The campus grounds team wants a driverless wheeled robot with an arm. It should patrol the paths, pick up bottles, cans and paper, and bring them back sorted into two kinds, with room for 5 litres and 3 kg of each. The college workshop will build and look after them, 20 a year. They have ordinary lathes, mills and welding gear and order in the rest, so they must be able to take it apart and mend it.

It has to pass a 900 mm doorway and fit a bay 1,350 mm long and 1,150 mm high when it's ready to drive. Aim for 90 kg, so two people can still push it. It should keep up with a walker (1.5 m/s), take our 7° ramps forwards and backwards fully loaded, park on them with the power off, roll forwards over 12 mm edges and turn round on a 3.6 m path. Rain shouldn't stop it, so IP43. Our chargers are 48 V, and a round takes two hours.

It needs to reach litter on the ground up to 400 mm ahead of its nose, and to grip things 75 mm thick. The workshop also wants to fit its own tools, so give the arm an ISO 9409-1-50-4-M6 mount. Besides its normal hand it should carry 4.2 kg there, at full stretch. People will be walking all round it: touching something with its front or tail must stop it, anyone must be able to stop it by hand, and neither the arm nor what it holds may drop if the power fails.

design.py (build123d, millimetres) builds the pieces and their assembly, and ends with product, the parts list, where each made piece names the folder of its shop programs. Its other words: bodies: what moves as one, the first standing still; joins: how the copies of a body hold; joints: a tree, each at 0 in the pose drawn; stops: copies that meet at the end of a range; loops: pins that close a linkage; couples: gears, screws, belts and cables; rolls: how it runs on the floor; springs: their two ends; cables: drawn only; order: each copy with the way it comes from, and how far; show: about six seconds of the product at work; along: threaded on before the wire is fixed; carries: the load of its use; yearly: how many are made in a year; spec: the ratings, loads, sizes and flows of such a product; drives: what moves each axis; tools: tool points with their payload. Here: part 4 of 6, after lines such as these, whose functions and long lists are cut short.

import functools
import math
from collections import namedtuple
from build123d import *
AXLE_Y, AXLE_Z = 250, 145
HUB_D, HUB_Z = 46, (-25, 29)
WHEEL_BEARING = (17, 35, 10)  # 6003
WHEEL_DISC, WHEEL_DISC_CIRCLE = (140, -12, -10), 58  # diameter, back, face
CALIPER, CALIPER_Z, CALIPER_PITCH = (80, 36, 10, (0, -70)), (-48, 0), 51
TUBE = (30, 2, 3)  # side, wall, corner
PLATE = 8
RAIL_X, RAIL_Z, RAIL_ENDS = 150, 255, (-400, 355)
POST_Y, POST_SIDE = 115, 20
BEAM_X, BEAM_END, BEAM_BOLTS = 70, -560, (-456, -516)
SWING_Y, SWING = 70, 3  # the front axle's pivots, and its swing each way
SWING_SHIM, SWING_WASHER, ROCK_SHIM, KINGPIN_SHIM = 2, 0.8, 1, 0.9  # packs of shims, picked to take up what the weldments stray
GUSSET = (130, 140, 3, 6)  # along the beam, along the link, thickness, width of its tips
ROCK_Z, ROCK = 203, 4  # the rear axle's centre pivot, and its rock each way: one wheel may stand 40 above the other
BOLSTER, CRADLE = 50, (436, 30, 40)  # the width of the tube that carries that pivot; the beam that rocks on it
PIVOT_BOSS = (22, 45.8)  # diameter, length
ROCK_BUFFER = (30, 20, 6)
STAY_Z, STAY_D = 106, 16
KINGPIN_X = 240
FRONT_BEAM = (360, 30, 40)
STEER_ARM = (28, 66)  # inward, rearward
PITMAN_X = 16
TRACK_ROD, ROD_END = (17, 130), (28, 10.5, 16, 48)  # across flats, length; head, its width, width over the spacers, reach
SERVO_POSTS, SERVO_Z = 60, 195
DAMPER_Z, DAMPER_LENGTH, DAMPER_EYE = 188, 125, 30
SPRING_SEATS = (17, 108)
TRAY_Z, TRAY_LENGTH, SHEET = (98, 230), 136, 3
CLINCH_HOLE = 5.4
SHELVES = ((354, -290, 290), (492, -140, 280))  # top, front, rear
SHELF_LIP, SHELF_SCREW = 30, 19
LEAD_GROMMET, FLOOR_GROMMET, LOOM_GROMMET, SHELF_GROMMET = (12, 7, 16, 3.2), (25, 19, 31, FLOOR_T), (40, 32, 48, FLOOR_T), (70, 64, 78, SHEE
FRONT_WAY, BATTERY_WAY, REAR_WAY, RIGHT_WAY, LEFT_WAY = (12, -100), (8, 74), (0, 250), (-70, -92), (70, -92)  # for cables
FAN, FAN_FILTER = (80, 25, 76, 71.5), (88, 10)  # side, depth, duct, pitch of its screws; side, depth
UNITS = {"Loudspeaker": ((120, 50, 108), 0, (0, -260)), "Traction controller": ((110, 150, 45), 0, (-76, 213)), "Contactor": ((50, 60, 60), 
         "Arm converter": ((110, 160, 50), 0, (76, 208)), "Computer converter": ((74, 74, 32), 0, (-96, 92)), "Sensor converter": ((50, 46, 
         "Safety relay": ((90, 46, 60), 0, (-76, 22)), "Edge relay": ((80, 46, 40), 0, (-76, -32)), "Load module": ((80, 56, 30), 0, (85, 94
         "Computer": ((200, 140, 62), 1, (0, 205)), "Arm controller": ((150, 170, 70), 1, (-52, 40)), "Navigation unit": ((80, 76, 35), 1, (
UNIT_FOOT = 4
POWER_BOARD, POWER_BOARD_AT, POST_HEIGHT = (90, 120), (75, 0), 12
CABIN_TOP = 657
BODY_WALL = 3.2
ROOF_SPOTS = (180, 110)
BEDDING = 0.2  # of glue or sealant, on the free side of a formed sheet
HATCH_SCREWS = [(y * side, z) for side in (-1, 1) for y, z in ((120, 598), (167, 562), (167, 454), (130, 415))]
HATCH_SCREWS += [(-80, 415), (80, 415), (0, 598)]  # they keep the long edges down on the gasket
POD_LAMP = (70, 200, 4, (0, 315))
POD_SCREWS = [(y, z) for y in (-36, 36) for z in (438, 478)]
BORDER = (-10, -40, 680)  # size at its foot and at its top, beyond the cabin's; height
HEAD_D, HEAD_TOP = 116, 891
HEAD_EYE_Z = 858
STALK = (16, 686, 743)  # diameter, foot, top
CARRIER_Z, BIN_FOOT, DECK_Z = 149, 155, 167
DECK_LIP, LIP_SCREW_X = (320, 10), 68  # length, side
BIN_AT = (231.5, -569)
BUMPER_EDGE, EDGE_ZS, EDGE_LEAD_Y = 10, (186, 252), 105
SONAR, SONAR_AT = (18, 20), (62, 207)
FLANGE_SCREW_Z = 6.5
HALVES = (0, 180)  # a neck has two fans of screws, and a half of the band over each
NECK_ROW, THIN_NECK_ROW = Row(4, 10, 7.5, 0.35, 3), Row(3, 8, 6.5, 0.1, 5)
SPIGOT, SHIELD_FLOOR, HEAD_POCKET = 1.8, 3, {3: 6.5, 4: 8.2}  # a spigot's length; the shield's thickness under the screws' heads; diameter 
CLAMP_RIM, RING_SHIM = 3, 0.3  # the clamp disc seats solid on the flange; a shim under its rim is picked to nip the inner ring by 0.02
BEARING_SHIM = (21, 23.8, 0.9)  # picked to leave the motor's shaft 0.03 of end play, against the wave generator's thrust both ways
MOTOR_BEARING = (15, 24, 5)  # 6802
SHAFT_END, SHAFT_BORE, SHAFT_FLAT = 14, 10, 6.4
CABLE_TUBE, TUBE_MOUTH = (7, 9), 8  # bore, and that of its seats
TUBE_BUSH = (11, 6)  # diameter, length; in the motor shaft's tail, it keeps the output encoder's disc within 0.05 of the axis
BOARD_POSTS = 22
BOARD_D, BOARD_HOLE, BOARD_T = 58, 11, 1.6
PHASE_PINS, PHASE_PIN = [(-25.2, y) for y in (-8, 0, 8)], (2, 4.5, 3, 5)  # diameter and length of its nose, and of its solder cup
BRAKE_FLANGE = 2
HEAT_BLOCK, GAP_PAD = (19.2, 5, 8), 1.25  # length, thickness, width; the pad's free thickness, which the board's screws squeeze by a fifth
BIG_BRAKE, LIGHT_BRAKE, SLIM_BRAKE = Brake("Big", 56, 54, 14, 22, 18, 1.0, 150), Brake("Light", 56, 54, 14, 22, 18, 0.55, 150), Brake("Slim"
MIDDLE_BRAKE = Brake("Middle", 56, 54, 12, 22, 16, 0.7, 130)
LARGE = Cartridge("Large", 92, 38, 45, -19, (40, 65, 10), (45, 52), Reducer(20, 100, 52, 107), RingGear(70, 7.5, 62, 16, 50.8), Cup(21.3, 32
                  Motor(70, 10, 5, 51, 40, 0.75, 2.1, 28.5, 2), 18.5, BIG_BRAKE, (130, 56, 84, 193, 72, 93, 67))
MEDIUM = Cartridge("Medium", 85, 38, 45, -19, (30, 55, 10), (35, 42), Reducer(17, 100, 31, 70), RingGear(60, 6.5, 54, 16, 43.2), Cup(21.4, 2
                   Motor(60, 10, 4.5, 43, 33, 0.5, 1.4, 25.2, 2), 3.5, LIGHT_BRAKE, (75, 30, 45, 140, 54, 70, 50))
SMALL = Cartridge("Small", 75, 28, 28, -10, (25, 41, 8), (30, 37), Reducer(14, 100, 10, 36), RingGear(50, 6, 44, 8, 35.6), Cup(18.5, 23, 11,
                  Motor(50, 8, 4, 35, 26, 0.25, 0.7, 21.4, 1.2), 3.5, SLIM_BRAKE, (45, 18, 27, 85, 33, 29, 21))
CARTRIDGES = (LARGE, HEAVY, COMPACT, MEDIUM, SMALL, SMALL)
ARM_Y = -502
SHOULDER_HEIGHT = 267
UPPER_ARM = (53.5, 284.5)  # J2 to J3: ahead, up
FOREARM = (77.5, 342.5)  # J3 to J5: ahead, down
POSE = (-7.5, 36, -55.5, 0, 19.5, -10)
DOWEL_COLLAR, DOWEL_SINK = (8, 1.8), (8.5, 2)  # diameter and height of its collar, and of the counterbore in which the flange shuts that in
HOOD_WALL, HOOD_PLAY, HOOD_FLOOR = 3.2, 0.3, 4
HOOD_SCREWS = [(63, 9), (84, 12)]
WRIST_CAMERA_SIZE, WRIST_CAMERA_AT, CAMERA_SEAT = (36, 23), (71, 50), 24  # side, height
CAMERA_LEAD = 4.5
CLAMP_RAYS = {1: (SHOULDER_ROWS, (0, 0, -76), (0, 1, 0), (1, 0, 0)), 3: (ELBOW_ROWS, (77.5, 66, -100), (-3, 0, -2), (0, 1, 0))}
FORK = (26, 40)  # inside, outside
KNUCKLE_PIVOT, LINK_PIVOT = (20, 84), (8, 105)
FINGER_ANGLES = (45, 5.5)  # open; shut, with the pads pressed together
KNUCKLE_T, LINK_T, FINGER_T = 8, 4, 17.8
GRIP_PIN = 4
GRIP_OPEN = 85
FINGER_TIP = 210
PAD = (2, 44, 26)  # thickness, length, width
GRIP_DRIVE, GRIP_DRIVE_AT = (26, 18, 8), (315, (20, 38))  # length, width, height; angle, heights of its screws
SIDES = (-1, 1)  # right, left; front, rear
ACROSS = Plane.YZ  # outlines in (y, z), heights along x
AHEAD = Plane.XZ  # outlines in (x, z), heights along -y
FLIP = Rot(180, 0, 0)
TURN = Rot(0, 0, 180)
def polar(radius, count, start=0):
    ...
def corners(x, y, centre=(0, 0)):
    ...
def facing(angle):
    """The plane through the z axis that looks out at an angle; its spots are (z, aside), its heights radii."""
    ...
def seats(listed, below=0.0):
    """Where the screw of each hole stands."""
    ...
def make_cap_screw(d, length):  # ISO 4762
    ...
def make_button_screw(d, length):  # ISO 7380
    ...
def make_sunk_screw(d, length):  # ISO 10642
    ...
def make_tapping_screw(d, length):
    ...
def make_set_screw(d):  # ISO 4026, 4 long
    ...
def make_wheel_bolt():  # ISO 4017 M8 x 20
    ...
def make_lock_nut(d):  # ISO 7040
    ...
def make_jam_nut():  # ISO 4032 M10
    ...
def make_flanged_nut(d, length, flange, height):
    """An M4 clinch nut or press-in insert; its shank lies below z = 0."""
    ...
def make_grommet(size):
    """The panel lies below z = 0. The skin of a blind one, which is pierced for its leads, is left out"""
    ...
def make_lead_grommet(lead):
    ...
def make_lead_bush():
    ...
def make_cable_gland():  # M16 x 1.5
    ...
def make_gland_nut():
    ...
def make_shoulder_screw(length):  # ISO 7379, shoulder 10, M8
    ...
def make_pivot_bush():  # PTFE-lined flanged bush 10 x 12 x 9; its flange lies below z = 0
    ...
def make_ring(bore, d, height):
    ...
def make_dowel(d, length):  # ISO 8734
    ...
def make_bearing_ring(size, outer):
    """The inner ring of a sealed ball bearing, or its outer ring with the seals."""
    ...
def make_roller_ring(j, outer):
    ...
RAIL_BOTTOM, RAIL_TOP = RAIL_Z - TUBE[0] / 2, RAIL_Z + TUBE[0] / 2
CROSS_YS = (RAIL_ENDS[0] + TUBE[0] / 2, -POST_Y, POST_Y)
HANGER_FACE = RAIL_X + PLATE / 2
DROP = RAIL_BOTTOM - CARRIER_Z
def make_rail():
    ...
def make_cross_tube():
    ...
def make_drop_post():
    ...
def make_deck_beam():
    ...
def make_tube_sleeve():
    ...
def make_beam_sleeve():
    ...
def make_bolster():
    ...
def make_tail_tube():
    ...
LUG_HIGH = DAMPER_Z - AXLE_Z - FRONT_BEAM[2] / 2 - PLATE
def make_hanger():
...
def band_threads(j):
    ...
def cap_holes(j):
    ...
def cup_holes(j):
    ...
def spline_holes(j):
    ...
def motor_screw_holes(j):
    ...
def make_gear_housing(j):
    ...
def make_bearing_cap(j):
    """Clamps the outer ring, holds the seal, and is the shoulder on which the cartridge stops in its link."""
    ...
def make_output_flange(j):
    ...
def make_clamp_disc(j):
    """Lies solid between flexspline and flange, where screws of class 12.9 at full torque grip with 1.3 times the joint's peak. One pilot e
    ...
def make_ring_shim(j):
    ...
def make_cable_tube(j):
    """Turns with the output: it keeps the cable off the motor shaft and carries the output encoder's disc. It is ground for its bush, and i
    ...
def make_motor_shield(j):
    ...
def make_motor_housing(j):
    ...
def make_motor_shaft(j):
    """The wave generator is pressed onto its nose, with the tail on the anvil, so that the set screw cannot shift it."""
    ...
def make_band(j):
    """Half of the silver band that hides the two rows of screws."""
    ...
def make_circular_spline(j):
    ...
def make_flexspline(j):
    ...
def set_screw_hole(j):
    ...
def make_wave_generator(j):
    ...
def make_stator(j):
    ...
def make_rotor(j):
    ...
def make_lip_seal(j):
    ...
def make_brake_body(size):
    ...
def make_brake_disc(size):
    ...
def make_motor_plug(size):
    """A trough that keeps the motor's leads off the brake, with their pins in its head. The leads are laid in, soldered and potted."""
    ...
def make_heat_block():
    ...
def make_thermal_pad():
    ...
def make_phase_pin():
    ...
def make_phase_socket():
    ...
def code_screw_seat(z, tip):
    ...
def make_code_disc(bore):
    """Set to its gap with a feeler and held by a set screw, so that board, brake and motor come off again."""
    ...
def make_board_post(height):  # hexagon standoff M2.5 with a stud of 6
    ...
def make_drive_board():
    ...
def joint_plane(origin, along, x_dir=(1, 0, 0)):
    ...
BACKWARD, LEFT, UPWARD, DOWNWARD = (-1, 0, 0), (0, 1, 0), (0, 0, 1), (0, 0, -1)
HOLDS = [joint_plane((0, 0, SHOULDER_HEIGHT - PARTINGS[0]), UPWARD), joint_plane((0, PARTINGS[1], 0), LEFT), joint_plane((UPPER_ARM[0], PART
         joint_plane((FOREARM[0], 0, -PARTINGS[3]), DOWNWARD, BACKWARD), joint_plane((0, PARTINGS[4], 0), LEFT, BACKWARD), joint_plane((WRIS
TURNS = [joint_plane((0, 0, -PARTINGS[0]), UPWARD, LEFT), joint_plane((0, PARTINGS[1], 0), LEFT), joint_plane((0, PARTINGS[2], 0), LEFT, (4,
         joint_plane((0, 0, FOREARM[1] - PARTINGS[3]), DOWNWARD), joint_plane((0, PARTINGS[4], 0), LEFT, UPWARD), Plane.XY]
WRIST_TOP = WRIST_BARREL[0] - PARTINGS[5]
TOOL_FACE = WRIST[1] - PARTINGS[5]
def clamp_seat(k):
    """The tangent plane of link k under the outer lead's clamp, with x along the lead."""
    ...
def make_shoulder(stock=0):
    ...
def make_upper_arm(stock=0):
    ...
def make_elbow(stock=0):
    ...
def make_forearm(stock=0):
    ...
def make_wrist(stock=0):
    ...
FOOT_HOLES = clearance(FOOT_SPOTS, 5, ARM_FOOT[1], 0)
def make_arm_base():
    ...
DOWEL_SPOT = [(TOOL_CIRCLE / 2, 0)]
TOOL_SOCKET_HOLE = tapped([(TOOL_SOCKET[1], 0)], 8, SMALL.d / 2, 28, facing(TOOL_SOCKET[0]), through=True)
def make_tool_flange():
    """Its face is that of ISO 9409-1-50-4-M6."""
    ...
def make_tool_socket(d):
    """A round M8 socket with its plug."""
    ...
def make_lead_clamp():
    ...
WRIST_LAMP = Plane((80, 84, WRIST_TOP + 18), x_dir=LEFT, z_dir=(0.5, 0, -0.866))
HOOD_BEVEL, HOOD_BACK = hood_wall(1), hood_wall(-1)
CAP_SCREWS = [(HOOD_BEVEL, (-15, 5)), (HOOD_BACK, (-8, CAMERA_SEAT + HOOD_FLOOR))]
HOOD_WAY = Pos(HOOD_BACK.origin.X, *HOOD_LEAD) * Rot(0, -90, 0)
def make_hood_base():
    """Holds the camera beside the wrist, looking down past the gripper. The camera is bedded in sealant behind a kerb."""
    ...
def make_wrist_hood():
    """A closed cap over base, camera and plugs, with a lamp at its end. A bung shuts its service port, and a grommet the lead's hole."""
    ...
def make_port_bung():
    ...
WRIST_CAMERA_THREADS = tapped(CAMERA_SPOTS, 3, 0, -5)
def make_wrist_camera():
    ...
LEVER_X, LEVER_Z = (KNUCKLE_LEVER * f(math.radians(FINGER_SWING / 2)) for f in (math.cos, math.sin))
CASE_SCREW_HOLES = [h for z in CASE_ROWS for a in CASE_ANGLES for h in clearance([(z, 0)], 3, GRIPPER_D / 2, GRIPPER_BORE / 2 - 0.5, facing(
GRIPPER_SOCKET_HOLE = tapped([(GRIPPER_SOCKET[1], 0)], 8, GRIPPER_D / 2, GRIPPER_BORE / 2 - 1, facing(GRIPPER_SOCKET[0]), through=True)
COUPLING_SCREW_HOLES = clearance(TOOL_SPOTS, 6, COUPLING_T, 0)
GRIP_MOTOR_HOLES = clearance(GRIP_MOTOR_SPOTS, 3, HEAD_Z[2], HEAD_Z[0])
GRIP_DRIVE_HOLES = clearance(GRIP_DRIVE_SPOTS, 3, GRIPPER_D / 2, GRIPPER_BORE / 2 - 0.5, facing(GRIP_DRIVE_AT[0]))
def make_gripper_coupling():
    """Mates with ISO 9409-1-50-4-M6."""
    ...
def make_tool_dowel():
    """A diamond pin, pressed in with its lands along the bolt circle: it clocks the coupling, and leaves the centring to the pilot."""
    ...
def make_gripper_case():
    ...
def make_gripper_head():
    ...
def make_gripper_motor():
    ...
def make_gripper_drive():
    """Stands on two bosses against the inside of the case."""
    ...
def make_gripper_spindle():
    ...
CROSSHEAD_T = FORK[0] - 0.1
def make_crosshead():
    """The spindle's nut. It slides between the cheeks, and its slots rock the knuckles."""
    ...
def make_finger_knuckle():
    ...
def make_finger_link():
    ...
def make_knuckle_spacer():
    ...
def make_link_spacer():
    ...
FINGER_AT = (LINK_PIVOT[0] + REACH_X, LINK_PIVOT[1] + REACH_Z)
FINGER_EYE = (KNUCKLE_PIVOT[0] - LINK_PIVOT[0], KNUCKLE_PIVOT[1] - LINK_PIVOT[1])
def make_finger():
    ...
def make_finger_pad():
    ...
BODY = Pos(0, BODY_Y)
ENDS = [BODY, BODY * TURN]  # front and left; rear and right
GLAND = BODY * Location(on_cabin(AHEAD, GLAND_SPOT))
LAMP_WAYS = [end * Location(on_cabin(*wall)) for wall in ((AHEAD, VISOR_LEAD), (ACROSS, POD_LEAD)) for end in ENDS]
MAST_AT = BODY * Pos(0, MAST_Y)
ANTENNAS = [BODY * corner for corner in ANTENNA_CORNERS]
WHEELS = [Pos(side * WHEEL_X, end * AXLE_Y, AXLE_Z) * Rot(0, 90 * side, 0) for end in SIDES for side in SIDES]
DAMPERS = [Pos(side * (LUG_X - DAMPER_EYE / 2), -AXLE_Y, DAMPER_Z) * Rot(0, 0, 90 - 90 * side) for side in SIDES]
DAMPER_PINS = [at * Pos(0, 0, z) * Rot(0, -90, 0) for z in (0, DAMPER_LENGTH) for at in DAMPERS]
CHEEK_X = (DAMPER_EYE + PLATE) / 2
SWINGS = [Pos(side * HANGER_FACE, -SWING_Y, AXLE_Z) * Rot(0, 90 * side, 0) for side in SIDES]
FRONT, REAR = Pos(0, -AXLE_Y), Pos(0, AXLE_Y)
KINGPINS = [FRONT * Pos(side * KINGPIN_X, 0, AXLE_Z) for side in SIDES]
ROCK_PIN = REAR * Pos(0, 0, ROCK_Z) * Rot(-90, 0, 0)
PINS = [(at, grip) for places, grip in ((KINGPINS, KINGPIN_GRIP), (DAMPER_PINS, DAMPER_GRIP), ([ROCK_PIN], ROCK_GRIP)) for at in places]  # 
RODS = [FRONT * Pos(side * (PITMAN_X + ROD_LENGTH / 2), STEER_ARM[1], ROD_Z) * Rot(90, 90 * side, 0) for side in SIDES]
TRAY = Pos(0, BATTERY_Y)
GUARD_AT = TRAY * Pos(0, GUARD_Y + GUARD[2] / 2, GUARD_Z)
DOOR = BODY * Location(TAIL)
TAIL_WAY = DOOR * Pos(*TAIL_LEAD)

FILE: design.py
ROD_ENDS = [FRONT * Pos(side * x, STEER_ARM[1], z) * turn for x, z, turn in ((KINGPIN_X - STEER_ARM[0], STEER_ARM_Z + PLATE, Rot()), (PITMAN_X, PITMAN_Z, FLIP)) for side in SIDES]
DECK = Pos(0, ARM_Y)
LIP = DECK * LIP_AT * Pos(0, 0, CARRIER_Z - DECK_LIP[1] / 2)
BINS = [Pos(side * BIN_AT[0], BIN_AT[1]) for side in SIDES]
UNIT_AT = {name: Pos(*centre, (FLOOR_Z[1], SHELVES[1][0])[level]) for name, (_, level, centre) in UNITS.items()}
POWER_AT = Pos(*POWER_BOARD_AT, FLOOR_Z[1])
VENTS = [ENDS[1] * Location(on_cabin(AHEAD, spot)) for spot in VENT_SPOTS]
FAN_SEAT = BODY_WALL + 0.8  # the fan's edges stand on the bowed wall
ARM_SOCKET = DECK * Pos(0, 0, CARRIER_Z) * FLIP

LINKS = [DECK * Pos(0, 0, DECK_Z) * Rot(0, 0, -90)]
for step in (Pos(0, 0, SHOULDER_HEIGHT) * Rot(0, 0, POSE[0]), Rot(0, POSE[1], 0), Pos(UPPER_ARM[0], 0, UPPER_ARM[1]) * Rot(0, POSE[2], 0), Pos(FOREARM[0], 0, -FOREARM[1]) * Rot(0, 0, -POSE[3]),
             Rot(0, POSE[4], 0), Location(joint_plane(HOLDS[5].origin, DOWNWARD, (0, -1, 0))) * Rot(0, 0, POSE[5])):
    LINKS.append(LINKS[-1] * step)
FIXED = [(link * Location(plane), j) for link, plane, j in zip(LINKS, HOLDS, CARTRIDGES)]
TURNING = [(link * Location(plane), j) for link, plane, j in zip(LINKS[1:], TURNS, CARTRIDGES)]
HEAT_BLOCKS = [at * Pos(0, 0, j.back_z - j.brake.length - HEAT_BLOCK[1]) for at, j in FIXED if j is not SMALL]
OUTPUT_RING_TURN = Rot(0, 0, 15)  # its set screw looks out over the low parts of the board
LEAD_CLAMPS = [LINKS[k] * Location(clamp_seat(k)) for k in CLAMP_RAYS]
WRIST_CAMERA = LINKS[5] * Pos(*WRIST_CAMERA_AT, WRIST_TOP + CAMERA_SEAT)
CAP_SEATS = [LINKS[5] * Location(wall) * Pos(*spot) for wall, spot in CAP_SCREWS]
TOOL = LINKS[6] * Pos(0, 0, TOOL_FACE)
FINGERS = [TOOL * turn * Location(AHEAD) for turn in (Rot(), TURN)]
FINGER_LEAN = Rot(0, 0, -FINGER_ANGLES[0])


def upright(x, y=0, z=0):
    """A chassis plate that stands fore and aft, with its middle at x."""
    return Pos(x - PLATE / 2, y, z) * Location(ACROSS)


def handed(side, z, thickness=PLATE):
    """A lying plate on the left, or turned over on the right."""
    return Pos(0, 0, z) if side > 0 else Pos(0, 0, z + thickness) * Rot(0, 180, 0)


def above(spots, z):
    return [Pos(x, y, z) for x, y in spots]


def beneath(spots, z):
    return [Pos(x, y, z) * FLIP for x, y in spots]


def within(plane, spots):
    """Screws that are driven from inside the cabin."""
    return [Location(on_cabin(plane, spot)) * Pos(0, 0, -BODY_WALL) * FLIP for spot in spots]


def on_rear(spot):
    return ENDS[1] * Location(on_cabin(AHEAD, spot))


STOP_SEATS = [on_rear(STOP_SPOT), *[end * Location(on_cabin(ACROSS, FLANK_STOP)) for end in ENDS]]


if __name__ == "__main__":
    assembly = Compound(children=[
        *[Pos(side * RAIL_X, 0, RAIL_Z) * make_rail() for side in SIDES],  # Rail
        *[Pos(0, y, RAIL_Z) * make_cross_tube() for y in CROSS_YS],  # Cross tube
        REAR * Pos(0, 0, RAIL_Z) * make_bolster(),  # Bolster-1
        *[REAR * Pos(0, side * (BOLSTER + PLATE) / 2 + PLATE / 2, ROCK_Z) * Location(AHEAD) * make_pivot_plate() for side in SIDES],  # Pivot plate
        TRAY * Pos(0, 0, RAIL_Z) * make_tail_tube(),  # Tail tube-1
        *[TRAY * upright(side * HORN_X) * make_tray_lug() for side in SIDES],  # Tray lug
        *[Pos(side * BEAM_X, CROSS_YS[0], CARRIER_Z + DROP / 2) * make_drop_post() for side in SIDES],  # Drop post
        *[Pos(side * BEAM_X, 0, CARRIER_Z - TUBE[0] / 2) * make_deck_beam() for side in SIDES],  # Deck beam
        *[at * make_tube_sleeve() for at in above(corners(RAIL_X, POST_Y), RAIL_BOTTOM) + [DECK * at for at in above(DECK_BOLTS, CARRIER_Z - TUBE[0])]],  # Tube sleeve
        *[upright(side * RAIL_X) * make_hanger() for side in SIDES],  # Hanger
        *[at * upright(CHEEK_X, 0, DAMPER_LENGTH) * make_damper_tower() for at in DAMPERS],  # Damper tower
        *[at * Pos(0, 0, DAMPER_LENGTH + LUG_HIGH) * make_tower_cap() for at in DAMPERS],  # Tower cap
        *[at * Pos(HANGER_FACE, 0, STAY_Z) * make_sill_stay() for at in ENDS[::-1]],  # Sill stay
        TRAY * make_battery_tray(),  # Battery tray-1
        TRAY * make_battery(),  # Battery-1
        *[TRAY * at * make_cap_screw(4, 12) for at in seats(EAR_HOLES)],  # Battery screw
        *[TRAY * Pos(side * TRAY_HALF, y, z) * Rot(0, 90 * side, 0) * make_cap_screw(6, 10) for side in SIDES for y, z in TRAY_BOLTS],  # Tray bolt
        GUARD_AT * make_tail_guard(),  # Tail guard-1
        *[GUARD_AT * at * make_cap_screw(5, 20) for at in seats(GUARD_HOLES)],  # Guard screw
        GUARD_AT * make_tail_edge(),  # Tail edge-1
        *[Pos(x, y) * make_rack_post() for x, y in corners(RAIL_X, POST_Y)],  # Rack post
        *[at * make_cap_screw(8, 45) for at in beneath(corners(RAIL_X, POST_Y), RAIL_BOTTOM)],  # Rack bolt
        make_shelf(0),  # Lower shelf-1
        make_shelf(1),  # Upper shelf-1
        make_cabin_floor(),  # Cabin floor-1
        make_floor_seal(),  # Floor seal-1
        *[at * make_grommet(FLOOR_GROMMET) for at in above([BATTERY_WAY, REAR_WAY], FLOOR_Z[1])],  # Floor grommet
        Pos(*FRONT_WAY, FLOOR_Z[1]) * make_grommet(LOOM_GROMMET),  # Loom grommet-1
        *[at * make_grommet(SHELF_GROMMET) for at in above([RIGHT_WAY, LEFT_WAY], SHELVES[1][0])],  # Shelf grommet
        *[Pos(side * (SHELF_HALF - SHEET), end * POST_Y, top - SHELF_SCREW) * Rot(0, -90 * side, 0) * make_cap_screw(6, 16) for top, *_ in SHELVES for side in SIDES for end in SIDES],  # Shelf screw
        UNIT_AT["Loudspeaker"] * make_unit("Loudspeaker"),  # Loudspeaker-1
        UNIT_AT["Traction controller"] * make_unit("Traction controller"),  # Traction controller-1
        UNIT_AT["Contactor"] * make_unit("Contactor"),  # Contactor-1
        UNIT_AT["Arm converter"] * make_unit("Arm converter"),  # Arm converter-1
        UNIT_AT["Computer converter"] * make_unit("Computer converter"),  # Computer converter-1
        UNIT_AT["Sensor converter"] * make_unit("Sensor converter"),  # Sensor converter-1
        UNIT_AT["Safety relay"] * make_unit("Safety relay"),  # Safety relay-1
        UNIT_AT["Edge relay"] * make_unit("Edge relay"),  # Edge relay-1
        UNIT_AT["Load module"] * make_unit("Load module"),  # Load module-1
        UNIT_AT["Computer"] * make_unit("Computer"),  # Computer-1
        UNIT_AT["Arm controller"] * make_unit("Arm controller"),  # Arm controller-1
        UNIT_AT["Navigation unit"] * make_unit("Navigation unit"),  # Navigation unit-1
        UNIT_AT["Router"] * make_unit("Router"),  # Router-1
        *[at * make_flanged_nut(CLINCH_HOLE, 0.9, 7.9, 2) for level in (0, 1) for at in beneath(shelf_spots(level), SHELVES[level][0] - SHEET)],  # Unit nut
        *[at * make_cap_screw(4, 12) for level, top in enumerate((FLOOR_Z[1], SHELVES[1][0])) for at in above(shelf_spots(level), top + UNIT_FOOT)],  # Unit screw
        POWER_AT * Pos(0, 0, POST_HEIGHT) * make_power_board(),  # Power board-1
        *[POWER_AT * at * make_board_post(POST_HEIGHT) for at in above(POWER_BOARD_SPOTS, 0)],  # Power board post
        *[POWER_AT * at * make_cap_screw(2.5, 6) for at in above(POWER_BOARD_SPOTS, POST_HEIGHT + BOARD_T)],  # Power board screw
        BODY * Pos(0, 0, POST_TOP) * make_top_plate(),  # Top plate-1
        *[at * Pos(*ANTENNA_LEAD[0], POST_TOP) * make_lead_bush() for at in ANTENNAS],  # Lead bush
        *[at * make_cap_screw(8, 20) for at in above(corners(RAIL_X, POST_Y), PLATE_TOP)],  # Top plate screw

        FRONT * Pos(0, 0, AXLE_Z) * make_front_beam(),  # Front beam-1
        *[FRONT * handed(side, z) * make_fork_plate() for z in (BEAM_TOP, BEAM_TOP - FRONT_BEAM[2] - PLATE) for side in SIDES],  # Fork plate
        *[upright(side * LINK_X, -SWING_Y, AXLE_Z) * TURN * make_leading_link() for side in SIDES],  # Leading link
        *[Pos(side * LINK_X, -SWING_Y - SWING_LINK) * handed(side, AXLE_Z - LINK_HIGH / 2 - GUSSET[2], GUSSET[2]) * make_link_gusset() for side in SIDES],  # Link gusset
        *[at * seat * make_damper_lug() for seat in (upright(CHEEK_X), upright(-CHEEK_X), upright(-CHEEK_X, 0, DAMPER_LENGTH) * TURN) for at in DAMPERS],  # Damper lug
        *[at * make_ring(10.1, 18, SWING_SHIM) for at in SWINGS],  # Swing shim
        *[at * Pos(0, 0, SWING_SHIM + BUSH_GAP) * make_pivot_bush() for at in SWINGS],  # Swing bush
        *[at * Pos(0, 0, SWING_GRIP - SWING_WASHER) * make_ring(10.1, 18, SWING_WASHER) for at in SWINGS],  # Swing washer
        *[at * Pos(0, 0, SWING_GRIP) * make_shoulder_screw(SWING_GRIP) for at in SWINGS],  # Swing screw
        *[at * make_damper_body() for at in DAMPERS],  # Front damper body
        *[at * make_damper_rod() for at in DAMPERS],  # Front damper rod
        *[at * Pos(0, 0, SPRING_SEATS[0]) * make_ring(21, 29, SPRING_SEATS[1] - SPRING_SEATS[0]) for at in DAMPERS],  # Front damper spring
        *[at * Pos(0, 0, DAMPER_GRIP / 2) * make_shoulder_screw(DAMPER_GRIP) for at in DAMPER_PINS],  # Damper screw
        *[at * turn * make_knuckle_block() for at, turn in zip(KINGPINS, (TURN, Rot()))],  # Knuckle block
        *[at * make_stub_axle() for at in WHEELS[:2]],  # Stub axle
        *[FRONT * Pos(side * KINGPIN_X, 0) * handed(side, STEER_ARM_Z) * make_steering_arm() for side in SIDES],  # Steering arm
        *[at * turn * Pos(0, 0, -KNUCKLE_HIGH / 2) * make_pivot_bush() for at in KINGPINS for turn in (Rot(), FLIP)],  # Kingpin bush
        *[at * turn * Pos(0, 0, -FRONT_BEAM[2] / 2) * make_ring(10.1, 18, KINGPIN_SHIM) for at in KINGPINS for turn in (Rot(), FLIP)],  # Kingpin shim
        *[at * Pos(0, 0, KINGPIN_GRIP / 2) * make_shoulder_screw(KINGPIN_GRIP) for at in KINGPINS],  # Kingpin
        *[at * turn * Pos(0, 0, -grip / 2) * make_ring(10.5, 20, PIN_WASHER) for at, grip in PINS for turn in (Rot(), FLIP)],  # Pivot washer
        *[at * FLIP * Pos(0, 0, grip / 2) * make_ring(8.4, 16, 1.6) for at, grip in PINS],  # Pivot nut washer
        *[at * FLIP * Pos(0, 0, grip / 2 + 1.6) * make_lock_nut(8) for at, grip in PINS],  # Pivot nut
        *[at * make_track_rod() for at in RODS],  # Track rod
        *[at * turn * Pos(0, 0, ROD_LENGTH / 2) * make_rod_end() for at in RODS for turn in (Rot(), FLIP)],  # Rod end
        *[at * turn * Pos(0, 0, TRACK_ROD[1] / 2) * make_jam_nut() for at in RODS for turn in (Rot(), FLIP)],  # Rod nut
        *[at * Pos(0, 0, ROD_END[2]) * make_shoulder_screw(ROD_END[2]) for at in ROD_ENDS],  # Rod screw
        FRONT * Pos(0, 0, PITMAN_Z) * make_pitman_arm(),  # Pitman arm-1
        *[FRONT * at * make_cap_screw(5, 16) for at in beneath(HORN_SPOTS, PITMAN_Z)],  # Pitman screw
        FRONT * Pos(0, 0, PITMAN_Z + PLATE) * make_steering_horn(),  # Steering output-1
        FRONT * Pos(0, 0, SERVO_Z + PLATE) * make_steering_servo(),  # Steering servo-1
        FRONT * Pos(0, 0, SERVO_Z) * make_servo_plate(),  # Servo plate-1
        *[FRONT * at * make_cap_screw(5, 16) for at in beneath(SERVO_SPOTS, SERVO_Z)],  # Servo screw
        *[FRONT * at * make_servo_post() for at in above(SERVO_POST_SPOTS, BEAM_TOP)],  # Servo post
        *[FRONT * at * make_cap_screw(8, 90) for at in above(SERVO_POST_SPOTS, SERVO_Z + PLATE)],  # Servo bolt
        *[FRONT * at * make_lock_nut(8) for at in beneath(SERVO_POST_SPOTS, BEAM_TOP - FRONT_BEAM[2])],  # Servo nut
        REAR * Pos(0, 0, ROCK_Z) * make_cradle(),  # Cradle-1
        *[end * at * make_beam_sleeve() for end, *row in ((FRONT, SERVO_POST_SPOTS, BEAM_TOP - FRONT_BEAM[2]), (REAR, CRADLE_BOLTS, CRADLE_FOOT)) for at in above(*row)],  # Beam sleeve
        ROCK_PIN * make_pivot_boss(),  # Pivot boss-1
        *[ROCK_PIN * turn * Pos(0, 0, -PIVOT_BOSS[1] / 2) * make_pivot_bush() for turn in (Rot(), FLIP)],  # Rock bush
        *[ROCK_PIN * turn * Pos(0, 0, -BOLSTER / 2) * make_ring(10.1, 18, ROCK_SHIM) for turn in (Rot(), FLIP)],  # Rock shim
        ROCK_PIN * Pos(0, 0, ROCK_GRIP / 2) * make_shoulder_screw(ROCK_GRIP),  # Rock pin-1
        *[REAR * Pos(side * RAIL_X, 0, ROCK_Z + CRADLE[2] / 2) * make_flat((*ROCK_BUFFER[:2], 2), ROCK_BUFFER[2]) for side in SIDES],  # Rock buffer
        REAR * Pos(0, 0, AXLE_Z) * make_transaxle(),  # Transaxle-1
        *[at * make_half_shaft() for at in WHEELS[2:]],  # Half shaft
        *[REAR * at * make_cap_screw(8, 55) for at in above(CRADLE_BOLTS, ROCK_Z + CRADLE[2] / 2)],  # Cradle bolt
        *[at * make_front_hub() for at in WHEELS[:2]],  # Front hub
        *[at * Pos(0, 0, z) * make_bearing_ring(WHEEL_BEARING, False) for at in WHEELS[:2] for z in (HUB_Z[0], HUB_Z[1] - WHEEL_BEARING[2])],  # Wheel bearing inner
        *[at * Pos(0, 0, z) * make_bearing_ring(WHEEL_BEARING, True) for at in WHEELS[:2] for z in (HUB_Z[0], HUB_Z[1] - WHEEL_BEARING[2])],  # Wheel bearing outer
        *[at * Pos(0, 0, HUB_Z[0] + WHEEL_BEARING[2]) * make_hub_spacer() for at in WHEELS[:2]],  # Hub spacer
        *[at * Pos(0, 0, WHEEL_DISC[1]) * make_wheel_disc() for at in WHEELS[:2]],  # Wheel disc
        *[at * seat * make_button_screw(5, 10) for at in WHEELS[:2] for seat in beneath(WHEEL_DISC_SPOTS, WHEEL_DISC[1])],  # Wheel disc screw
        *[at * Pos(0, 0, CALIPER_Z[0] - PLATE) * make_caliper_lug() for at in WHEELS[:2]],  # Caliper lug
        *[at * make_caliper() for at in WHEELS[:2]],  # Caliper
        *[at * seat * make_cap_screw(6, 16) for at in WHEELS[:2] for seat in beneath(CALIPER_SPOTS, CALIPER_Z[0] - PLATE)],  # Caliper screw
        *[at * make_rear_hub() for at in WHEELS[2:]],  # Rear hub
        *[at * make_hub_key() for at in WHEELS[2:]],  # Hub key
        *[at * Pos(0, 0, HUB_Z[1]) * make_ring(13, 24, 2.5) for at in WHEELS],  # Axle washer
        *[at * Pos(0, 0, HUB_Z[1] + 2.5) * make_lock_nut(12) for at in WHEELS],  # Axle nut
        *[at * make_rim() for at in WHEELS],  # Rim
        *[at * make_tyre() for at in WHEELS],  # Tyre
        *[at * seat * make_wheel_bolt() for at in WHEELS for seat in seats(RIM_HOLES)],  # Wheel bolt
        *[at * make_hub_cap() for at in WHEELS],  # Hub cap

        BODY * make_body(),  # Body-1
        *[at * Location(SILL) * Pos(*SILL_SPOT[0]) * make_button_screw(5, 12) for at in ENDS],  # Sill screw
        *[at * make_hatch_frame() for at in ENDS],  # Hatch frame
        *[at * make_hatch_gasket() for at in ENDS],  # Hatch gasket
        *[at * make_hatch() for at in ENDS],  # Hatch
        *[at * Location(on_cabin(ACROSS, spot).offset(BEDDING)) * make_tapping_screw(2.9, 13) for at in ENDS for spot in HATCH_SCREWS],  # Hatch screw
        *[at * make_side_pod() for at in ENDS],  # Side pod
        *[at * seat * make_tapping_screw(4.2, 13) for at in ENDS for seat in within(ACROSS, POD_SCREWS)],  # Pod screw
        *[at * Location(ACROSS.offset(POD_FACE - 6)) * make_flat(POD_LAMP, 3) for at in ENDS],  # Pod lamp
        *[at * Location(ACROSS.offset(POD_FACE - 2)) * make_pod_panel() for at in ENDS],  # Pod panel
        *[at * make_left_visor() for at in ENDS],  # Left visor
        *[at * make_right_visor() for at in ENDS],  # Right visor
        *[at * seat * make_tapping_screw(2.9, 13) for at in ENDS for seat in within(AHEAD, [(side * x, z) for side in SIDES for x, z in VISOR_SCREWS])],  # Visor screw
        *[at * make_lamp_strip() for at in ENDS],  # Lamp strip
        ENDS[0] * make_window(),  # Front window-1
        ENDS[1] * make_window(),  # Rear window-1
        *[at * make_lead_grommet(3) for at in [*LAMP_WAYS, TAIL_WAY]],  # Lead grommet
        BODY * make_grille_mesh(),  # Grille mesh-1
        GLAND * make_cable_gland(),  # Cable gland-1
        GLAND * Pos(0, 0, -BODY_WALL - 5.06) * make_gland_nut(),  # Gland nut-1
        *[at * make_stop_button() for at in STOP_SEATS],  # Stop button
        *[at * Pos(0, 0, -BODY_WALL - 6.1) * make_ring(22, 29, 6) for at in STOP_SEATS],  # Stop nut
        *[at * make_stop_contacts() for at in STOP_SEATS],  # Stop contacts
        on_rear(CHARGE_SPOT) * make_panel_socket(),  # Charging socket-1
        on_rear(SWITCH_SPOT) * make_push_button(),  # Main switch-1
        on_rear(RESET_SPOT) * make_push_button(),  # Reset button-1
        *[on_rear(spot) * Pos(0, 0, -BODY_WALL - 5.08) * make_ring(22, 28, 5) for spot in (CHARGE_SPOT, SWITCH_SPOT, RESET_SPOT)],  # Panel nut
        *[at * FLIP * Pos(0, 0, FAN_SEAT) * make_fan() for at in VENTS],  # Fan
        *[at * make_fan_filter() for at in VENTS],  # Fan filter
        *[at * seat * make_tapping_screw(5.5, 25) for at in VENTS for seat in above(FAN_SPOTS, FAN_FILTER[1])],  # Fan screw
        DOOR * make_battery_door(),  # Battery door-1
        *[DOOR * at * make_flanged_nut(*DOOR_INSERT) for at in beneath(DOOR_SPOTS, -BODY_WALL)],  # Door insert
        *[DOOR * at * make_button_screw(4, 10) for at in above(DOOR_SPOTS, BODY_WALL)],  # Door screw
        *[DOOR * at * make_round_sensor(*SONAR) for at in above(TAIL_SONARS, 2)],  # Tail sonar
        BODY * make_roof_gasket(),  # Roof gasket-1
        BODY * make_roof_border(),  # Roof border-1
        BODY * make_roof_lid(),  # Roof lid-1
        *[BODY * at * make_roof_post() for at in above(corners(*ROOF_SPOTS), CABIN_TOP)],  # Roof post
        *[BODY * at * make_button_screw(5, 12) for at in above(corners(*ROOF_SPOTS), BORDER[2])],  # Border screw
        *[BODY * at * make_cap_screw(5, 16) for at in beneath(corners(*ROOF_SPOTS), POST_TOP)],  # Roof screw
        MAST_AT * make_mast(),  # Mast-1
        MAST_AT * make_mast_collar(),  # Mast collar-1
        MAST_AT * make_mast_head(),  # Mast head-1
        *[MAST_AT * at * make_cap_screw(4, 12) for at in seats(MAST_HOLES, -5)],  # Mast screw
        MAST_AT * Location(AHEAD) * Pos(0, HEAD_EYE_Z, HEAD_D / 2 + 5) * make_round_sensor(19, 30),  # Mast camera-1
        MAST_AT * make_lidar_plate(),  # Lidar plate-1
        *[MAST_AT * at * make_button_screw(3, 10) for at in seats(HEAD_SCREW_HOLES)],  # Head screw
        *[MAST_AT * at * make_cap_screw(4, 20) for at in seats(LIDAR_SCREW_HOLES)],  # Lidar screw
        MAST_AT * Pos(0, 0, HEAD_TOP) * make_lidar_base(),  # Lidar base-1
        MAST_AT * Pos(0, 0, HEAD_TOP) * make_lidar_window(),  # Lidar window-1
        MAST_AT * Pos(0, 0, HEAD_TOP) * make_lidar_cap(),  # Lidar cap-1
        *[at * make_antenna_foot() for at in ANTENNAS],  # Antenna foot
        *[at * seat * make_tapping_screw(4.2, 25) for at in ANTENNAS for seat in beneath(LEG_SCREWS, POST_TOP)],  # Antenna foot screw
        *[at * Pos(*STALK_SPOT[0]) * make_antenna_stalk() for at in ANTENNAS],  # Antenna stalk
        *[at * Pos(*STALK_SPOT[0], STALK[1] - 12) * FLIP * make_cap_screw(6, 20) for at in ANTENNAS],  # Stalk screw
        *[at * Pos(*STALK_SPOT[0], STALK[2]) * make_antenna_base() for at in ANTENNAS],  # Antenna base
        *[at * Pos(*STALK_SPOT[0], STALK[2]) * make_antenna_dome() for at in ANTENNAS],  # Antenna dome

        DECK * Pos(0, 0, CARRIER_Z) * make_bin_carrier(),  # Bin carrier-1

        LIP * make_deck_lip(),  # Deck lip-1
        *[LIP * at * make_cap_screw(3, 14) for at in seats(LIP_HOLES)],  # Lip screw
        ARM_SOCKET * make_arm_socket(),  # Arm socket-1
        DECK * Pos(0, 0, BIN_FOOT) * make_ring(22, 28, 5),  # Arm socket nut-1
        DECK * Pos(0, 0, BIN_FOOT) * make_deck_plate(),  # Deck plate-1
        *[DECK * at * make_cap_screw(8, 45) for at in beneath(DECK_BOLTS, CARRIER_Z - TUBE[0])],  # Deck bolt
        DECK * Pos(0, 0, DECK_Z) * make_deck_cover(),  # Deck cover-1
        *[DECK * at * make_tapping_screw(4.2, 25) for at in beneath(COVER_SPOTS, BIN_FOOT)],  # Cover screw
        *[at * make_bin_housing() for at in BINS],  # Bin housing
        *[at * seat * make_button_screw(5, 10) for at in BINS for seat in above(BIN_SPOTS, BIN_FOOT + 3)],  # Bin screw
        *[at * make_bin_liner() for at in BINS],  # Bin liner
        *[at * Pos(0, 0, z) * make_bumper_edge() for at in BINS for z in EDGE_ZS],  # Bumper edge
        BINS[0] * make_right_bumper(),  # Right bumper-1
        BINS[1] * make_left_bumper(),  # Left bumper-1
        *[at * Location(AHEAD) * Pos(side * SONAR_AT[0], SONAR_AT[1], SONAR_FACE) * make_round_sensor(*SONAR) for at, side in zip(BINS, SIDES)],  # Sonar

        LINKS[0] * make_arm_base(),  # Arm base-1
        *[LINKS[0] * at * make_cap_screw(5, 16) for at in seats(FOOT_HOLES)],  # Arm foot screw
        LINKS[1] * make_shoulder(),  # Shoulder-1
        LINKS[2] * make_upper_arm(),  # Upper arm-1
        LINKS[3] * make_elbow(),  # Elbow-1
        LINKS[4] * make_forearm(),  # Forearm-1
        LINKS[5] * make_wrist(),  # Wrist-1
        LINKS[6] * make_tool_flange(),  # Tool flange-1
        *[at * make_gear_housing(j) for at, j in FIXED[:1]],  # Large gear housing
        *[at * make_bearing_cap(LARGE) for at, j in FIXED[:2]],  # Large bearing cap
        *[at * make_lip_seal(LARGE) for at, j in FIXED[:2]],  # Large lip seal
        *[at * make_roller_ring(LARGE, True) for at, j in FIXED[:2]],  # Large roller outer
        *[at * make_roller_ring(LARGE, False) for at, j in TURNING[:2]],  # Large roller inner
        *[at * make_output_flange(j) for at, j in TURNING[:1]],  # Large output flange
        *[at * Pos(0, 0, j.bearing_z - RING_SHIM) * make_ring_shim(LARGE) for at, j in TURNING[:2]],  # Large ring shim
        *[at * make_clamp_disc(j) for at, j in TURNING[:1]],  # Large clamp disc
        *[at * make_cable_tube(LARGE) for at, j in TURNING[:2]],  # Large cable tube
        *[at * make_flexspline(j) for at, j in TURNING[:1]],  # Large flexspline
        *[at * make_circular_spline(j) for at, j in FIXED[:1]],  # Large circular spline
        *[at * make_wave_generator(j) for at, j in FIXED[:1]],  # Large wave generator
        *[at * make_motor_shield(j) for at, j in FIXED[:1]],  # Large motor shield
        *[at * make_motor_housing(j) for at, j in FIXED[:1]],  # Large motor housing
        *[at * make_motor_shaft(j) for at, j in FIXED[:1]],  # Large motor shaft
        *[at * make_stator(j) for at, j in FIXED[:1]],  # Large stator
        *[at * make_rotor(j) for at, j in FIXED[:1]],  # Large rotor
        *[at * Rot(0, 0, a) * make_band(j) for at, j in TURNING[:1] for a in HALVES],  # Large band
        *[at * make_gear_housing(j) for at, j in FIXED[1:2]],  # Heavy gear housing
        *[at * make_output_flange(j) for at, j in TURNING[1:2]],  # Heavy output flange
        *[at * make_clamp_disc(j) for at, j in TURNING[1:2]],  # Heavy clamp disc
        *[at * make_flexspline(j) for at, j in TURNING[1:2]],  # Heavy flexspline
        *[at * make_circular_spline(j) for at, j in FIXED[1:2]],  # Heavy circular spline
        *[at * make_wave_generator(j) for at, j in FIXED[1:2]],  # Heavy wave generator
        *[at * make_motor_shield(j) for at, j in FIXED[1:2]],  # Heavy motor shield
        *[at * make_motor_housing(j) for at, j in FIXED[1:2]],  # Heavy motor housing
        *[at * make_motor_shaft(j) for at, j in FIXED[1:2]],  # Heavy motor shaft
        *[at * make_stator(j) for at, j in FIXED[1:2]],  # Heavy stator
        *[at * make_rotor(j) for at, j in FIXED[1:2]],  # Heavy rotor
        *[at * Rot(0, 0, a) * make_band(j) for at, j in TURNING[1:2] for a in HALVES],  # Heavy band
        *[at * make_gear_housing(j) for at, j in FIXED[2:3]],  # Compact gear housing
        *[at * make_bearing_cap(j) for at, j in FIXED[2:3]],  # Compact bearing cap
        *[at * make_lip_seal(j) for at, j in FIXED[2:3]],  # Compact lip seal
        *[at * make_roller_ring(j, True) for at, j in FIXED[2:3]],  # Compact roller outer
        *[at * make_roller_ring(j, False) for at, j in TURNING[2:3]],  # Compact roller inner
        *[at * make_output_flange(j) for at, j in TURNING[2:3]],  # Compact output flange
        *[at * Pos(0, 0, j.bearing_z - RING_SHIM) * make_ring_shim(j) for at, j in TURNING[2:3]],  # Compact ring shim
        *[at * make_clamp_disc(j) for at, j in TURNING[2:3]],  # Compact clamp disc
        *[at * make_flexspline(j) for at, j in TURNING[2:3]],  # Compact flexspline
        *[at * make_circular_spline(j) for at, j in FIXED[2:3]],  # Compact circular spline
        *[at * make_wave_generator(j) for at, j in FIXED[2:3]],  # Compact wave generator
        *[at * make_motor_shield(j) for at, j in FIXED[2:3]],  # Compact motor shield
        *[at * make_motor_shaft(j) for at, j in FIXED[2:3]],  # Compact motor shaft
        *[at * make_stator(j) for at, j in FIXED[2:3]],  # Compact stator
        *[at * make_rotor(j) for at, j in FIXED[2:3]],  # Compact rotor
        *[at * make_gear_housing(j) for at, j in FIXED[3:4]],  # Medium gear housing
        *[at * make_bearing_cap(j) for at, j in FIXED[3:4]],  # Medium bearing cap
        *[at * make_lip_seal(j) for at, j in FIXED[3:4]],  # Medium lip seal
        *[at * make_roller_ring(j, True) for at, j in FIXED[3:4]],  # Medium roller outer
        *[at * make_roller_ring(j, False) for at, j in TURNING[3:4]],  # Medium roller inner
        *[at * make_output_flange(j) for at, j in TURNING[3:4]],  # Medium output flange
        *[at * Pos(0, 0, j.bearing_z - RING_SHIM) * make_ring_shim(j) for at, j in TURNING[3:4]],  # Medium ring shim
        *[at * make_clamp_disc(j) for at, j in TURNING[3:4]],  # Medium clamp disc
        *[at * make_cable_tube(MEDIUM) for at, j in TURNING[2:4]],  # Medium cable tube
        *[at * make_flexspline(j) for at, j in TURNING[3:4]],  # Medium flexspline
        *[at * make_circular_spline(j) for at, j in FIXED[3:4]],  # Medium circular spline
        *[at * make_wave_generator(j) for at, j in FIXED[3:4]],  # Medium wave generator
        *[at * make_motor_shield(j) for at, j in FIXED[3:4]],  # Medium motor shield
        *[at * make_motor_housing(MEDIUM) for at, j in FIXED[2:4]],  # Medium motor housing
        *[at * make_motor_shaft(j) for at, j in FIXED[3:4]],  # Medium motor shaft
        *[at * make_stator(j) for at, j in FIXED[3:4]],  # Medium stator
        *[at * make_rotor(j) for at, j in FIXED[3:4]],  # Medium rotor
        *[at * Rot(0, 0, a) * make_band(MEDIUM) for at, j in TURNING[2:4] for a in HALVES],  # Medium band
        *[at * make_gear_housing(j) for at, j in FIXED[4:]],  # Small gear housing
        *[at * make_bearing_cap(j) for at, j in FIXED[4:]],  # Small bearing cap
        *[at * make_lip_seal(j) for at, j in FIXED[4:]],  # Small lip seal
        *[at * make_roller_ring(j, True) for at, j in FIXED[4:]],  # Small roller outer
        *[at * make_roller_ring(j, False) for at, j in TURNING[4:]],  # Small roller inner
        *[at * make_output_flange(j) for at, j in TURNING[4:]],  # Small output flange
        *[at * Pos(0, 0, j.bearing_z - RING_SHIM) * make_ring_shim(j) for at, j in TURNING[4:]],  # Small ring shim
        *[at * make_clamp_disc(j) for at, j in TURNING[4:]],  # Small clamp disc
        *[at * make_cable_tube(j) for at, j in TURNING[4:]],  # Small cable tube
        *[at * make_flexspline(j) for at, j in TURNING[4:]],  # Small flexspline
        *[at * make_circular_spline(j) for at, j in FIXED[4:]],  # Small circular spline
        *[at * make_wave_generator(j) for at, j in FIXED[4:]],  # Small wave generator
        *[at * make_motor_shield(j) for at, j in FIXED[4:]],  # Small motor shield
        *[at * make_motor_housing(j) for at, j in FIXED[4:]],  # Small motor housing
        *[at * make_motor_shaft(j) for at, j in FIXED[4:]],  # Small motor shaft
        *[at * make_stator(j) for at, j in FIXED[4:]],  # Small stator
        *[at * make_rotor(j) for at, j in FIXED[4:]],  # Small rotor
        *[at * Rot(0, 0, a) * make_band(j) for at, j in TURNING[4:] for a in HALVES],  # Small band
        *[at * seat * make_sunk_screw(3, 10) for at, j in FIXED for seat in seats(cap_holes(j))],  # Bearing cap screw
        *[at * seat * make_cap_screw(5, 16) for at, j in TURNING[:4] for seat in seats(cup_holes(j))],  # Flexspline screw
        *[at * seat * make_cap_screw(4, 16) for at, j in TURNING[4:] for seat in seats(cup_holes(j))],  # Small flexspline screw
        *[at * seat * make_button_screw(3, 12) for at, j in FIXED if not j.stacked for seat in seats(spline_holes(j))],  # Spline screw
        *[at * seat * make_button_screw(4, 20) for at, j in FIXED[1:2] for seat in seats(spline_holes(j), -SHIELD_FLOOR)],  # Heavy spline screw
        *[at * seat * make_button_screw(3, 16) for at, j in FIXED[2:3] for seat in seats(spline_holes(j), -SHIELD_FLOOR)],  # Compact spline screw
        *[at * seats(set_screw_hole(j), 7 - SHAFT_FLAT)[0] * make_set_screw(3) for at, j in FIXED],  # Wave set screw
        *[at * Pos(0, 0, z) * make_bearing_ring(MOTOR_BEARING, False) for at, j in FIXED for z in j.journal_zs],  # Motor bearing inner
        *[at * Pos(0, 0, z) * make_bearing_ring(MOTOR_BEARING, True) for at, j in FIXED for z in j.journal_zs],  # Motor bearing outer
        *[at * Pos(0, 0, j.shim_z) * make_ring(*BEARING_SHIM) for at, j in FIXED],  # Bearing shim
        *[at * Pos(0, 0, j.code_z) * make_ring(CABLE_TUBE[1] + 0.01, *TUBE_BUSH) for at, j in FIXED],  # Tube bush
        *[at * seat * make_cap_screw(2.5, 25) for at, j in FIXED[:1] for seat in seats(motor_screw_holes(j))],  # Long motor screw
        *[at * seat * make_cap_screw(2.5, 8) for at, j in FIXED[1:3] for seat in seats(motor_screw_holes(j))],  # Short motor screw
        *[at * seat * make_cap_screw(2.5, 10) for at, j in FIXED[3:] for seat in seats(motor_screw_holes(j))],  # Motor screw
        *[at * Pos(0, 0, j.back_z) * make_brake_body(BIG_BRAKE) for at, j in FIXED if j.brake is BIG_BRAKE],  # Big brake body
        *[at * Pos(0, 0, j.back_z) * make_brake_body(LIGHT_BRAKE) for at, j in FIXED if j.brake is LIGHT_BRAKE],  # Light brake body
        *[at * Pos(0, 0, j.back_z) * make_brake_disc(BIG_BRAKE) for at, j in FIXED if j.brake is BIG_BRAKE],  # Big brake disc
        *[at * Pos(0, 0, j.back_z) * make_brake_disc(LIGHT_BRAKE) for at, j in FIXED if j.brake is LIGHT_BRAKE],  # Light brake disc
        *[at * Pos(0, 0, j.back_z) * make_brake_body(MIDDLE_BRAKE) for at, j in FIXED if j.brake is MIDDLE_BRAKE],  # Middle brake body
        *[at * Pos(0, 0, j.back_z) * make_brake_disc(MIDDLE_BRAKE) for at, j in FIXED if j.brake is MIDDLE_BRAKE],  # Middle brake disc
        *[at * Pos(0, 0, j.back_z) * make_brake_body(SLIM_BRAKE) for at, j in FIXED[4:]],  # Slim brake body
        *[at * Pos(0, 0, j.back_z) * make_brake_disc(SLIM_BRAKE) for at, j in FIXED[4:]],  # Slim brake disc
        *[at * Pos(0, 0, j.back_z) * make_motor_plug(BIG_BRAKE) for at, j in FIXED if j.brake.post == BIG_BRAKE.post],  # Long motor plug
        *[at * Pos(0, 0, j.back_z) * make_motor_plug(MIDDLE_BRAKE) for at, j in FIXED if j.brake is MIDDLE_BRAKE],  # Middle motor plug
        *[at * Pos(0, 0, j.back_z) * make_motor_plug(SLIM_BRAKE) for at, j in FIXED[4:]],  # Motor plug
        *[at * seat * make_phase_pin() for at, j in FIXED for seat in above(PHASE_PINS, j.plug_z)],  # Phase pin
        *[at * make_heat_block() for at in HEAT_BLOCKS],  # Heat block
        *[at * Pos(0, 0, -GAP_PAD) * make_thermal_pad() for at in HEAT_BLOCKS],  # Thermal pad
        *[at * Pos(0, 0, j.code_z) * make_code_disc(SHAFT_END) for at, j in FIXED],  # Motor encoder ring
        *[at * code_screw_seat(j.code_z, SHAFT_FLAT) * make_set_screw(2) for at, j in FIXED],  # Motor ring screw
        *[at * OUTPUT_RING_TURN * Pos(0, 0, j.end_z) * make_code_disc(CABLE_TUBE[1]) for at, j in FIXED],  # Output encoder ring
        *[at * OUTPUT_RING_TURN * code_screw_seat(j.end_z, CABLE_TUBE[1] / 2) * make_set_screw(2) for at, j in FIXED],  # Output ring screw
        *[at * seat * make_board_post(BIG_BRAKE.post) for at, j in FIXED if j.brake.post == BIG_BRAKE.post for seat in beneath(polar(BOARD_POSTS, 3), j.back_z - BRAKE_FLANGE)],  # Long board post
        *[at * seat * make_board_post(MIDDLE_BRAKE.post) for at, j in FIXED if j.brake is MIDDLE_BRAKE for seat in beneath(polar(BOARD_POSTS, 3), j.back_z - BRAKE_FLANGE)],  # Middle board post
        *[at * seat * make_board_post(SLIM_BRAKE.post) for at, j in FIXED[4:] for seat in beneath(polar(BOARD_POSTS, 3), j.back_z - BRAKE_FLANGE)],  # Board post
        *[at * Pos(0, 0, j.board_z) * FLIP * make_drive_board() for at, j in FIXED],  # Drive board
        *[at * seat * make_phase_socket() for at, j in FIXED for seat in above(PHASE_PINS, j.board_z)],  # Phase socket
        *[at * seat * make_cap_screw(2.5, 6) for at, j in FIXED for seat in beneath(polar(BOARD_POSTS, 3), j.board_z - BOARD_T)],  # Board screw
        *[at * seat * make_sunk_screw(*j.row[:2]) for at, j in FIXED if j.row is NECK_ROW for seat in seats(neck_holes(j, j.screw_z), j.row.sunk)],  # Housing screw
        *[at * seat * make_sunk_screw(*j.row[:2]) for at, j in FIXED if j.row is THIN_NECK_ROW for seat in seats(neck_holes(j, j.screw_z), j.row.sunk)],  # Small housing screw
        *[at * seat * make_sunk_screw(*NECK_ROW[:2]) for at, j in TURNING for seat in seats(neck_holes(j, FLANGE_SCREW_Z), NECK_ROW.sunk)],  # Flange screw
        *[at * seat * make_button_screw(3, 4) for at, j in TURNING for seat in seats(band_threads(j), -j.sheet)],  # Band screw
        *[at * make_lead_clamp() for at in LEAD_CLAMPS],  # Lead clamp
        LINKS[5] * make_wrist_hood(),  # Wrist hood-1
        LINKS[5] * make_hood_base(),  # Hood base-1
        *[at * make_tapping_screw(2.9, 13) for at in CAP_SEATS],  # Hood cap screw
        LINKS[5] * Location(HOOD_BEVEL) * make_port_bung(),  # Port bung-1
        LINKS[5] * HOOD_WAY * make_lead_grommet(CAMERA_LEAD),  # Hood grommet-1
        *[LINKS[5] * at * make_cap_screw(3, 8) for at in above(HOOD_SCREWS, WRIST_TOP + HOOD_FLOOR)],  # Hood screw
        WRIST_CAMERA * make_wrist_camera(),  # Wrist camera-1
        *[WRIST_CAMERA * at * make_cap_screw(3, 8) for at in seats(WRIST_CAMERA_THREADS, -HOOD_FLOOR)],  # Camera screw
        LINKS[5] * Location(WRIST_LAMP) * Pos(0, 0, 2) * make_round_sensor(16, 10),  # Wrist lamp-1
        LINKS[6] * seats(TOOL_SOCKET_HOLE)[0] * make_tool_socket(11),  # Tool socket-1

        TOOL * Pos(*DOWEL_SPOT[0], DOWEL_SINK[1]) * make_tool_dowel(),  # Tool dowel-1
        TOOL * make_gripper_coupling(),  # Gripper coupling-1
        *[TOOL * at * make_cap_screw(6, 20) for at in seats(COUPLING_SCREW_HOLES)],  # Coupling screw
        TOOL * make_gripper_case(),  # Gripper case-1
        TOOL * seats(GRIPPER_SOCKET_HOLE)[0] * make_tool_socket(22),  # Gripper socket-1
        TOOL * Location(facing(GRIP_DRIVE_AT[0])) * make_gripper_drive(),  # Gripper drive-1
        *[TOOL * at * make_button_screw(3, 8) for at in seats(CASE_SCREW_HOLES + GRIP_DRIVE_HOLES)],  # Case screw
        TOOL * make_gripper_head(),  # Gripper head-1
        TOOL * make_gripper_motor(),  # Gripper motor-1
        TOOL * make_gripper_spindle(),  # Gripper spindle-1
        *[TOOL * at * make_cap_screw(3, 20) for at in seats(GRIP_MOTOR_HOLES)],  # Gripper motor screw
        FINGERS[0] * Pos(0, KNUCKLE_PIVOT[1] + LEVER_Z, -CROSSHEAD_T / 2) * make_crosshead(),  # Crosshead-1
        *[at * Pos(*KNUCKLE_PIVOT, -KNUCKLE_T / 2) * FINGER_LEAN * make_finger_knuckle() for at in FINGERS],  # Finger knuckle
        *[at * Pos(*LINK_PIVOT, side * (CROSSHEAD_T - LINK_T) / 2 - LINK_T / 2) * FINGER_LEAN * make_finger_link() for at in FINGERS for side in SIDES],  # Finger link
        *[at * Pos(*KNUCKLE_PIVOT, z) * make_knuckle_spacer() for at in FINGERS for z in (-CROSSHEAD_T / 2, KNUCKLE_T / 2 + 0.05)],  # Knuckle spacer
        *[at * Pos(*LINK_PIVOT, -FINGER_T / 2) * make_link_spacer() for at in FINGERS],  # Link spacer
        *[at * Pos(*pivot, -FORK[1] / 2) * make_dowel(GRIP_PIN, FORK[1]) for at in FINGERS for pivot in (KNUCKLE_PIVOT, LINK_PIVOT)],  # Fork pin
        *[at * Pos(*FINGER_AT, -FINGER_T / 2) * make_finger() for at in FINGERS],  # Finger
        *[at * Pos(*FINGER_AT) * Pos(*FINGER_EYE, -9) * make_dowel(GRIP_PIN, 18) for at in FINGERS],  # Knuckle pin
        *[at * Pos(*FINGER_AT, -FORK[0] / 2) * make_dowel(GRIP_PIN, FORK[0]) for at in FINGERS],  # Link pin
        *[at * Pos(GRIP_OPEN / 2, FINGER_TIP - PAD[1] / 2) * Rot(0, 90, 0) * make_finger_pad() for at in FINGERS],  # Finger pad
    ])


# ---------------------------------------------------------------- Pieces

def point(place, *local):
    return [round(v, 3) for v in (place * Pos(*(local or (0, 0, 0)))).position]


def way(place, *local):
    return [round(v, 6) for v in (place * Pos(*(local or (0, 0, 1)))).position - place.position]


def batch(name, count, index=0):
    """The names of the index-th run of so many copies."""
    return [f"{name}-{index * count + n + 1}" for n in range(count)]


def nth(index, *names):
    return [f"{name}-{index + 1}" for name in names]
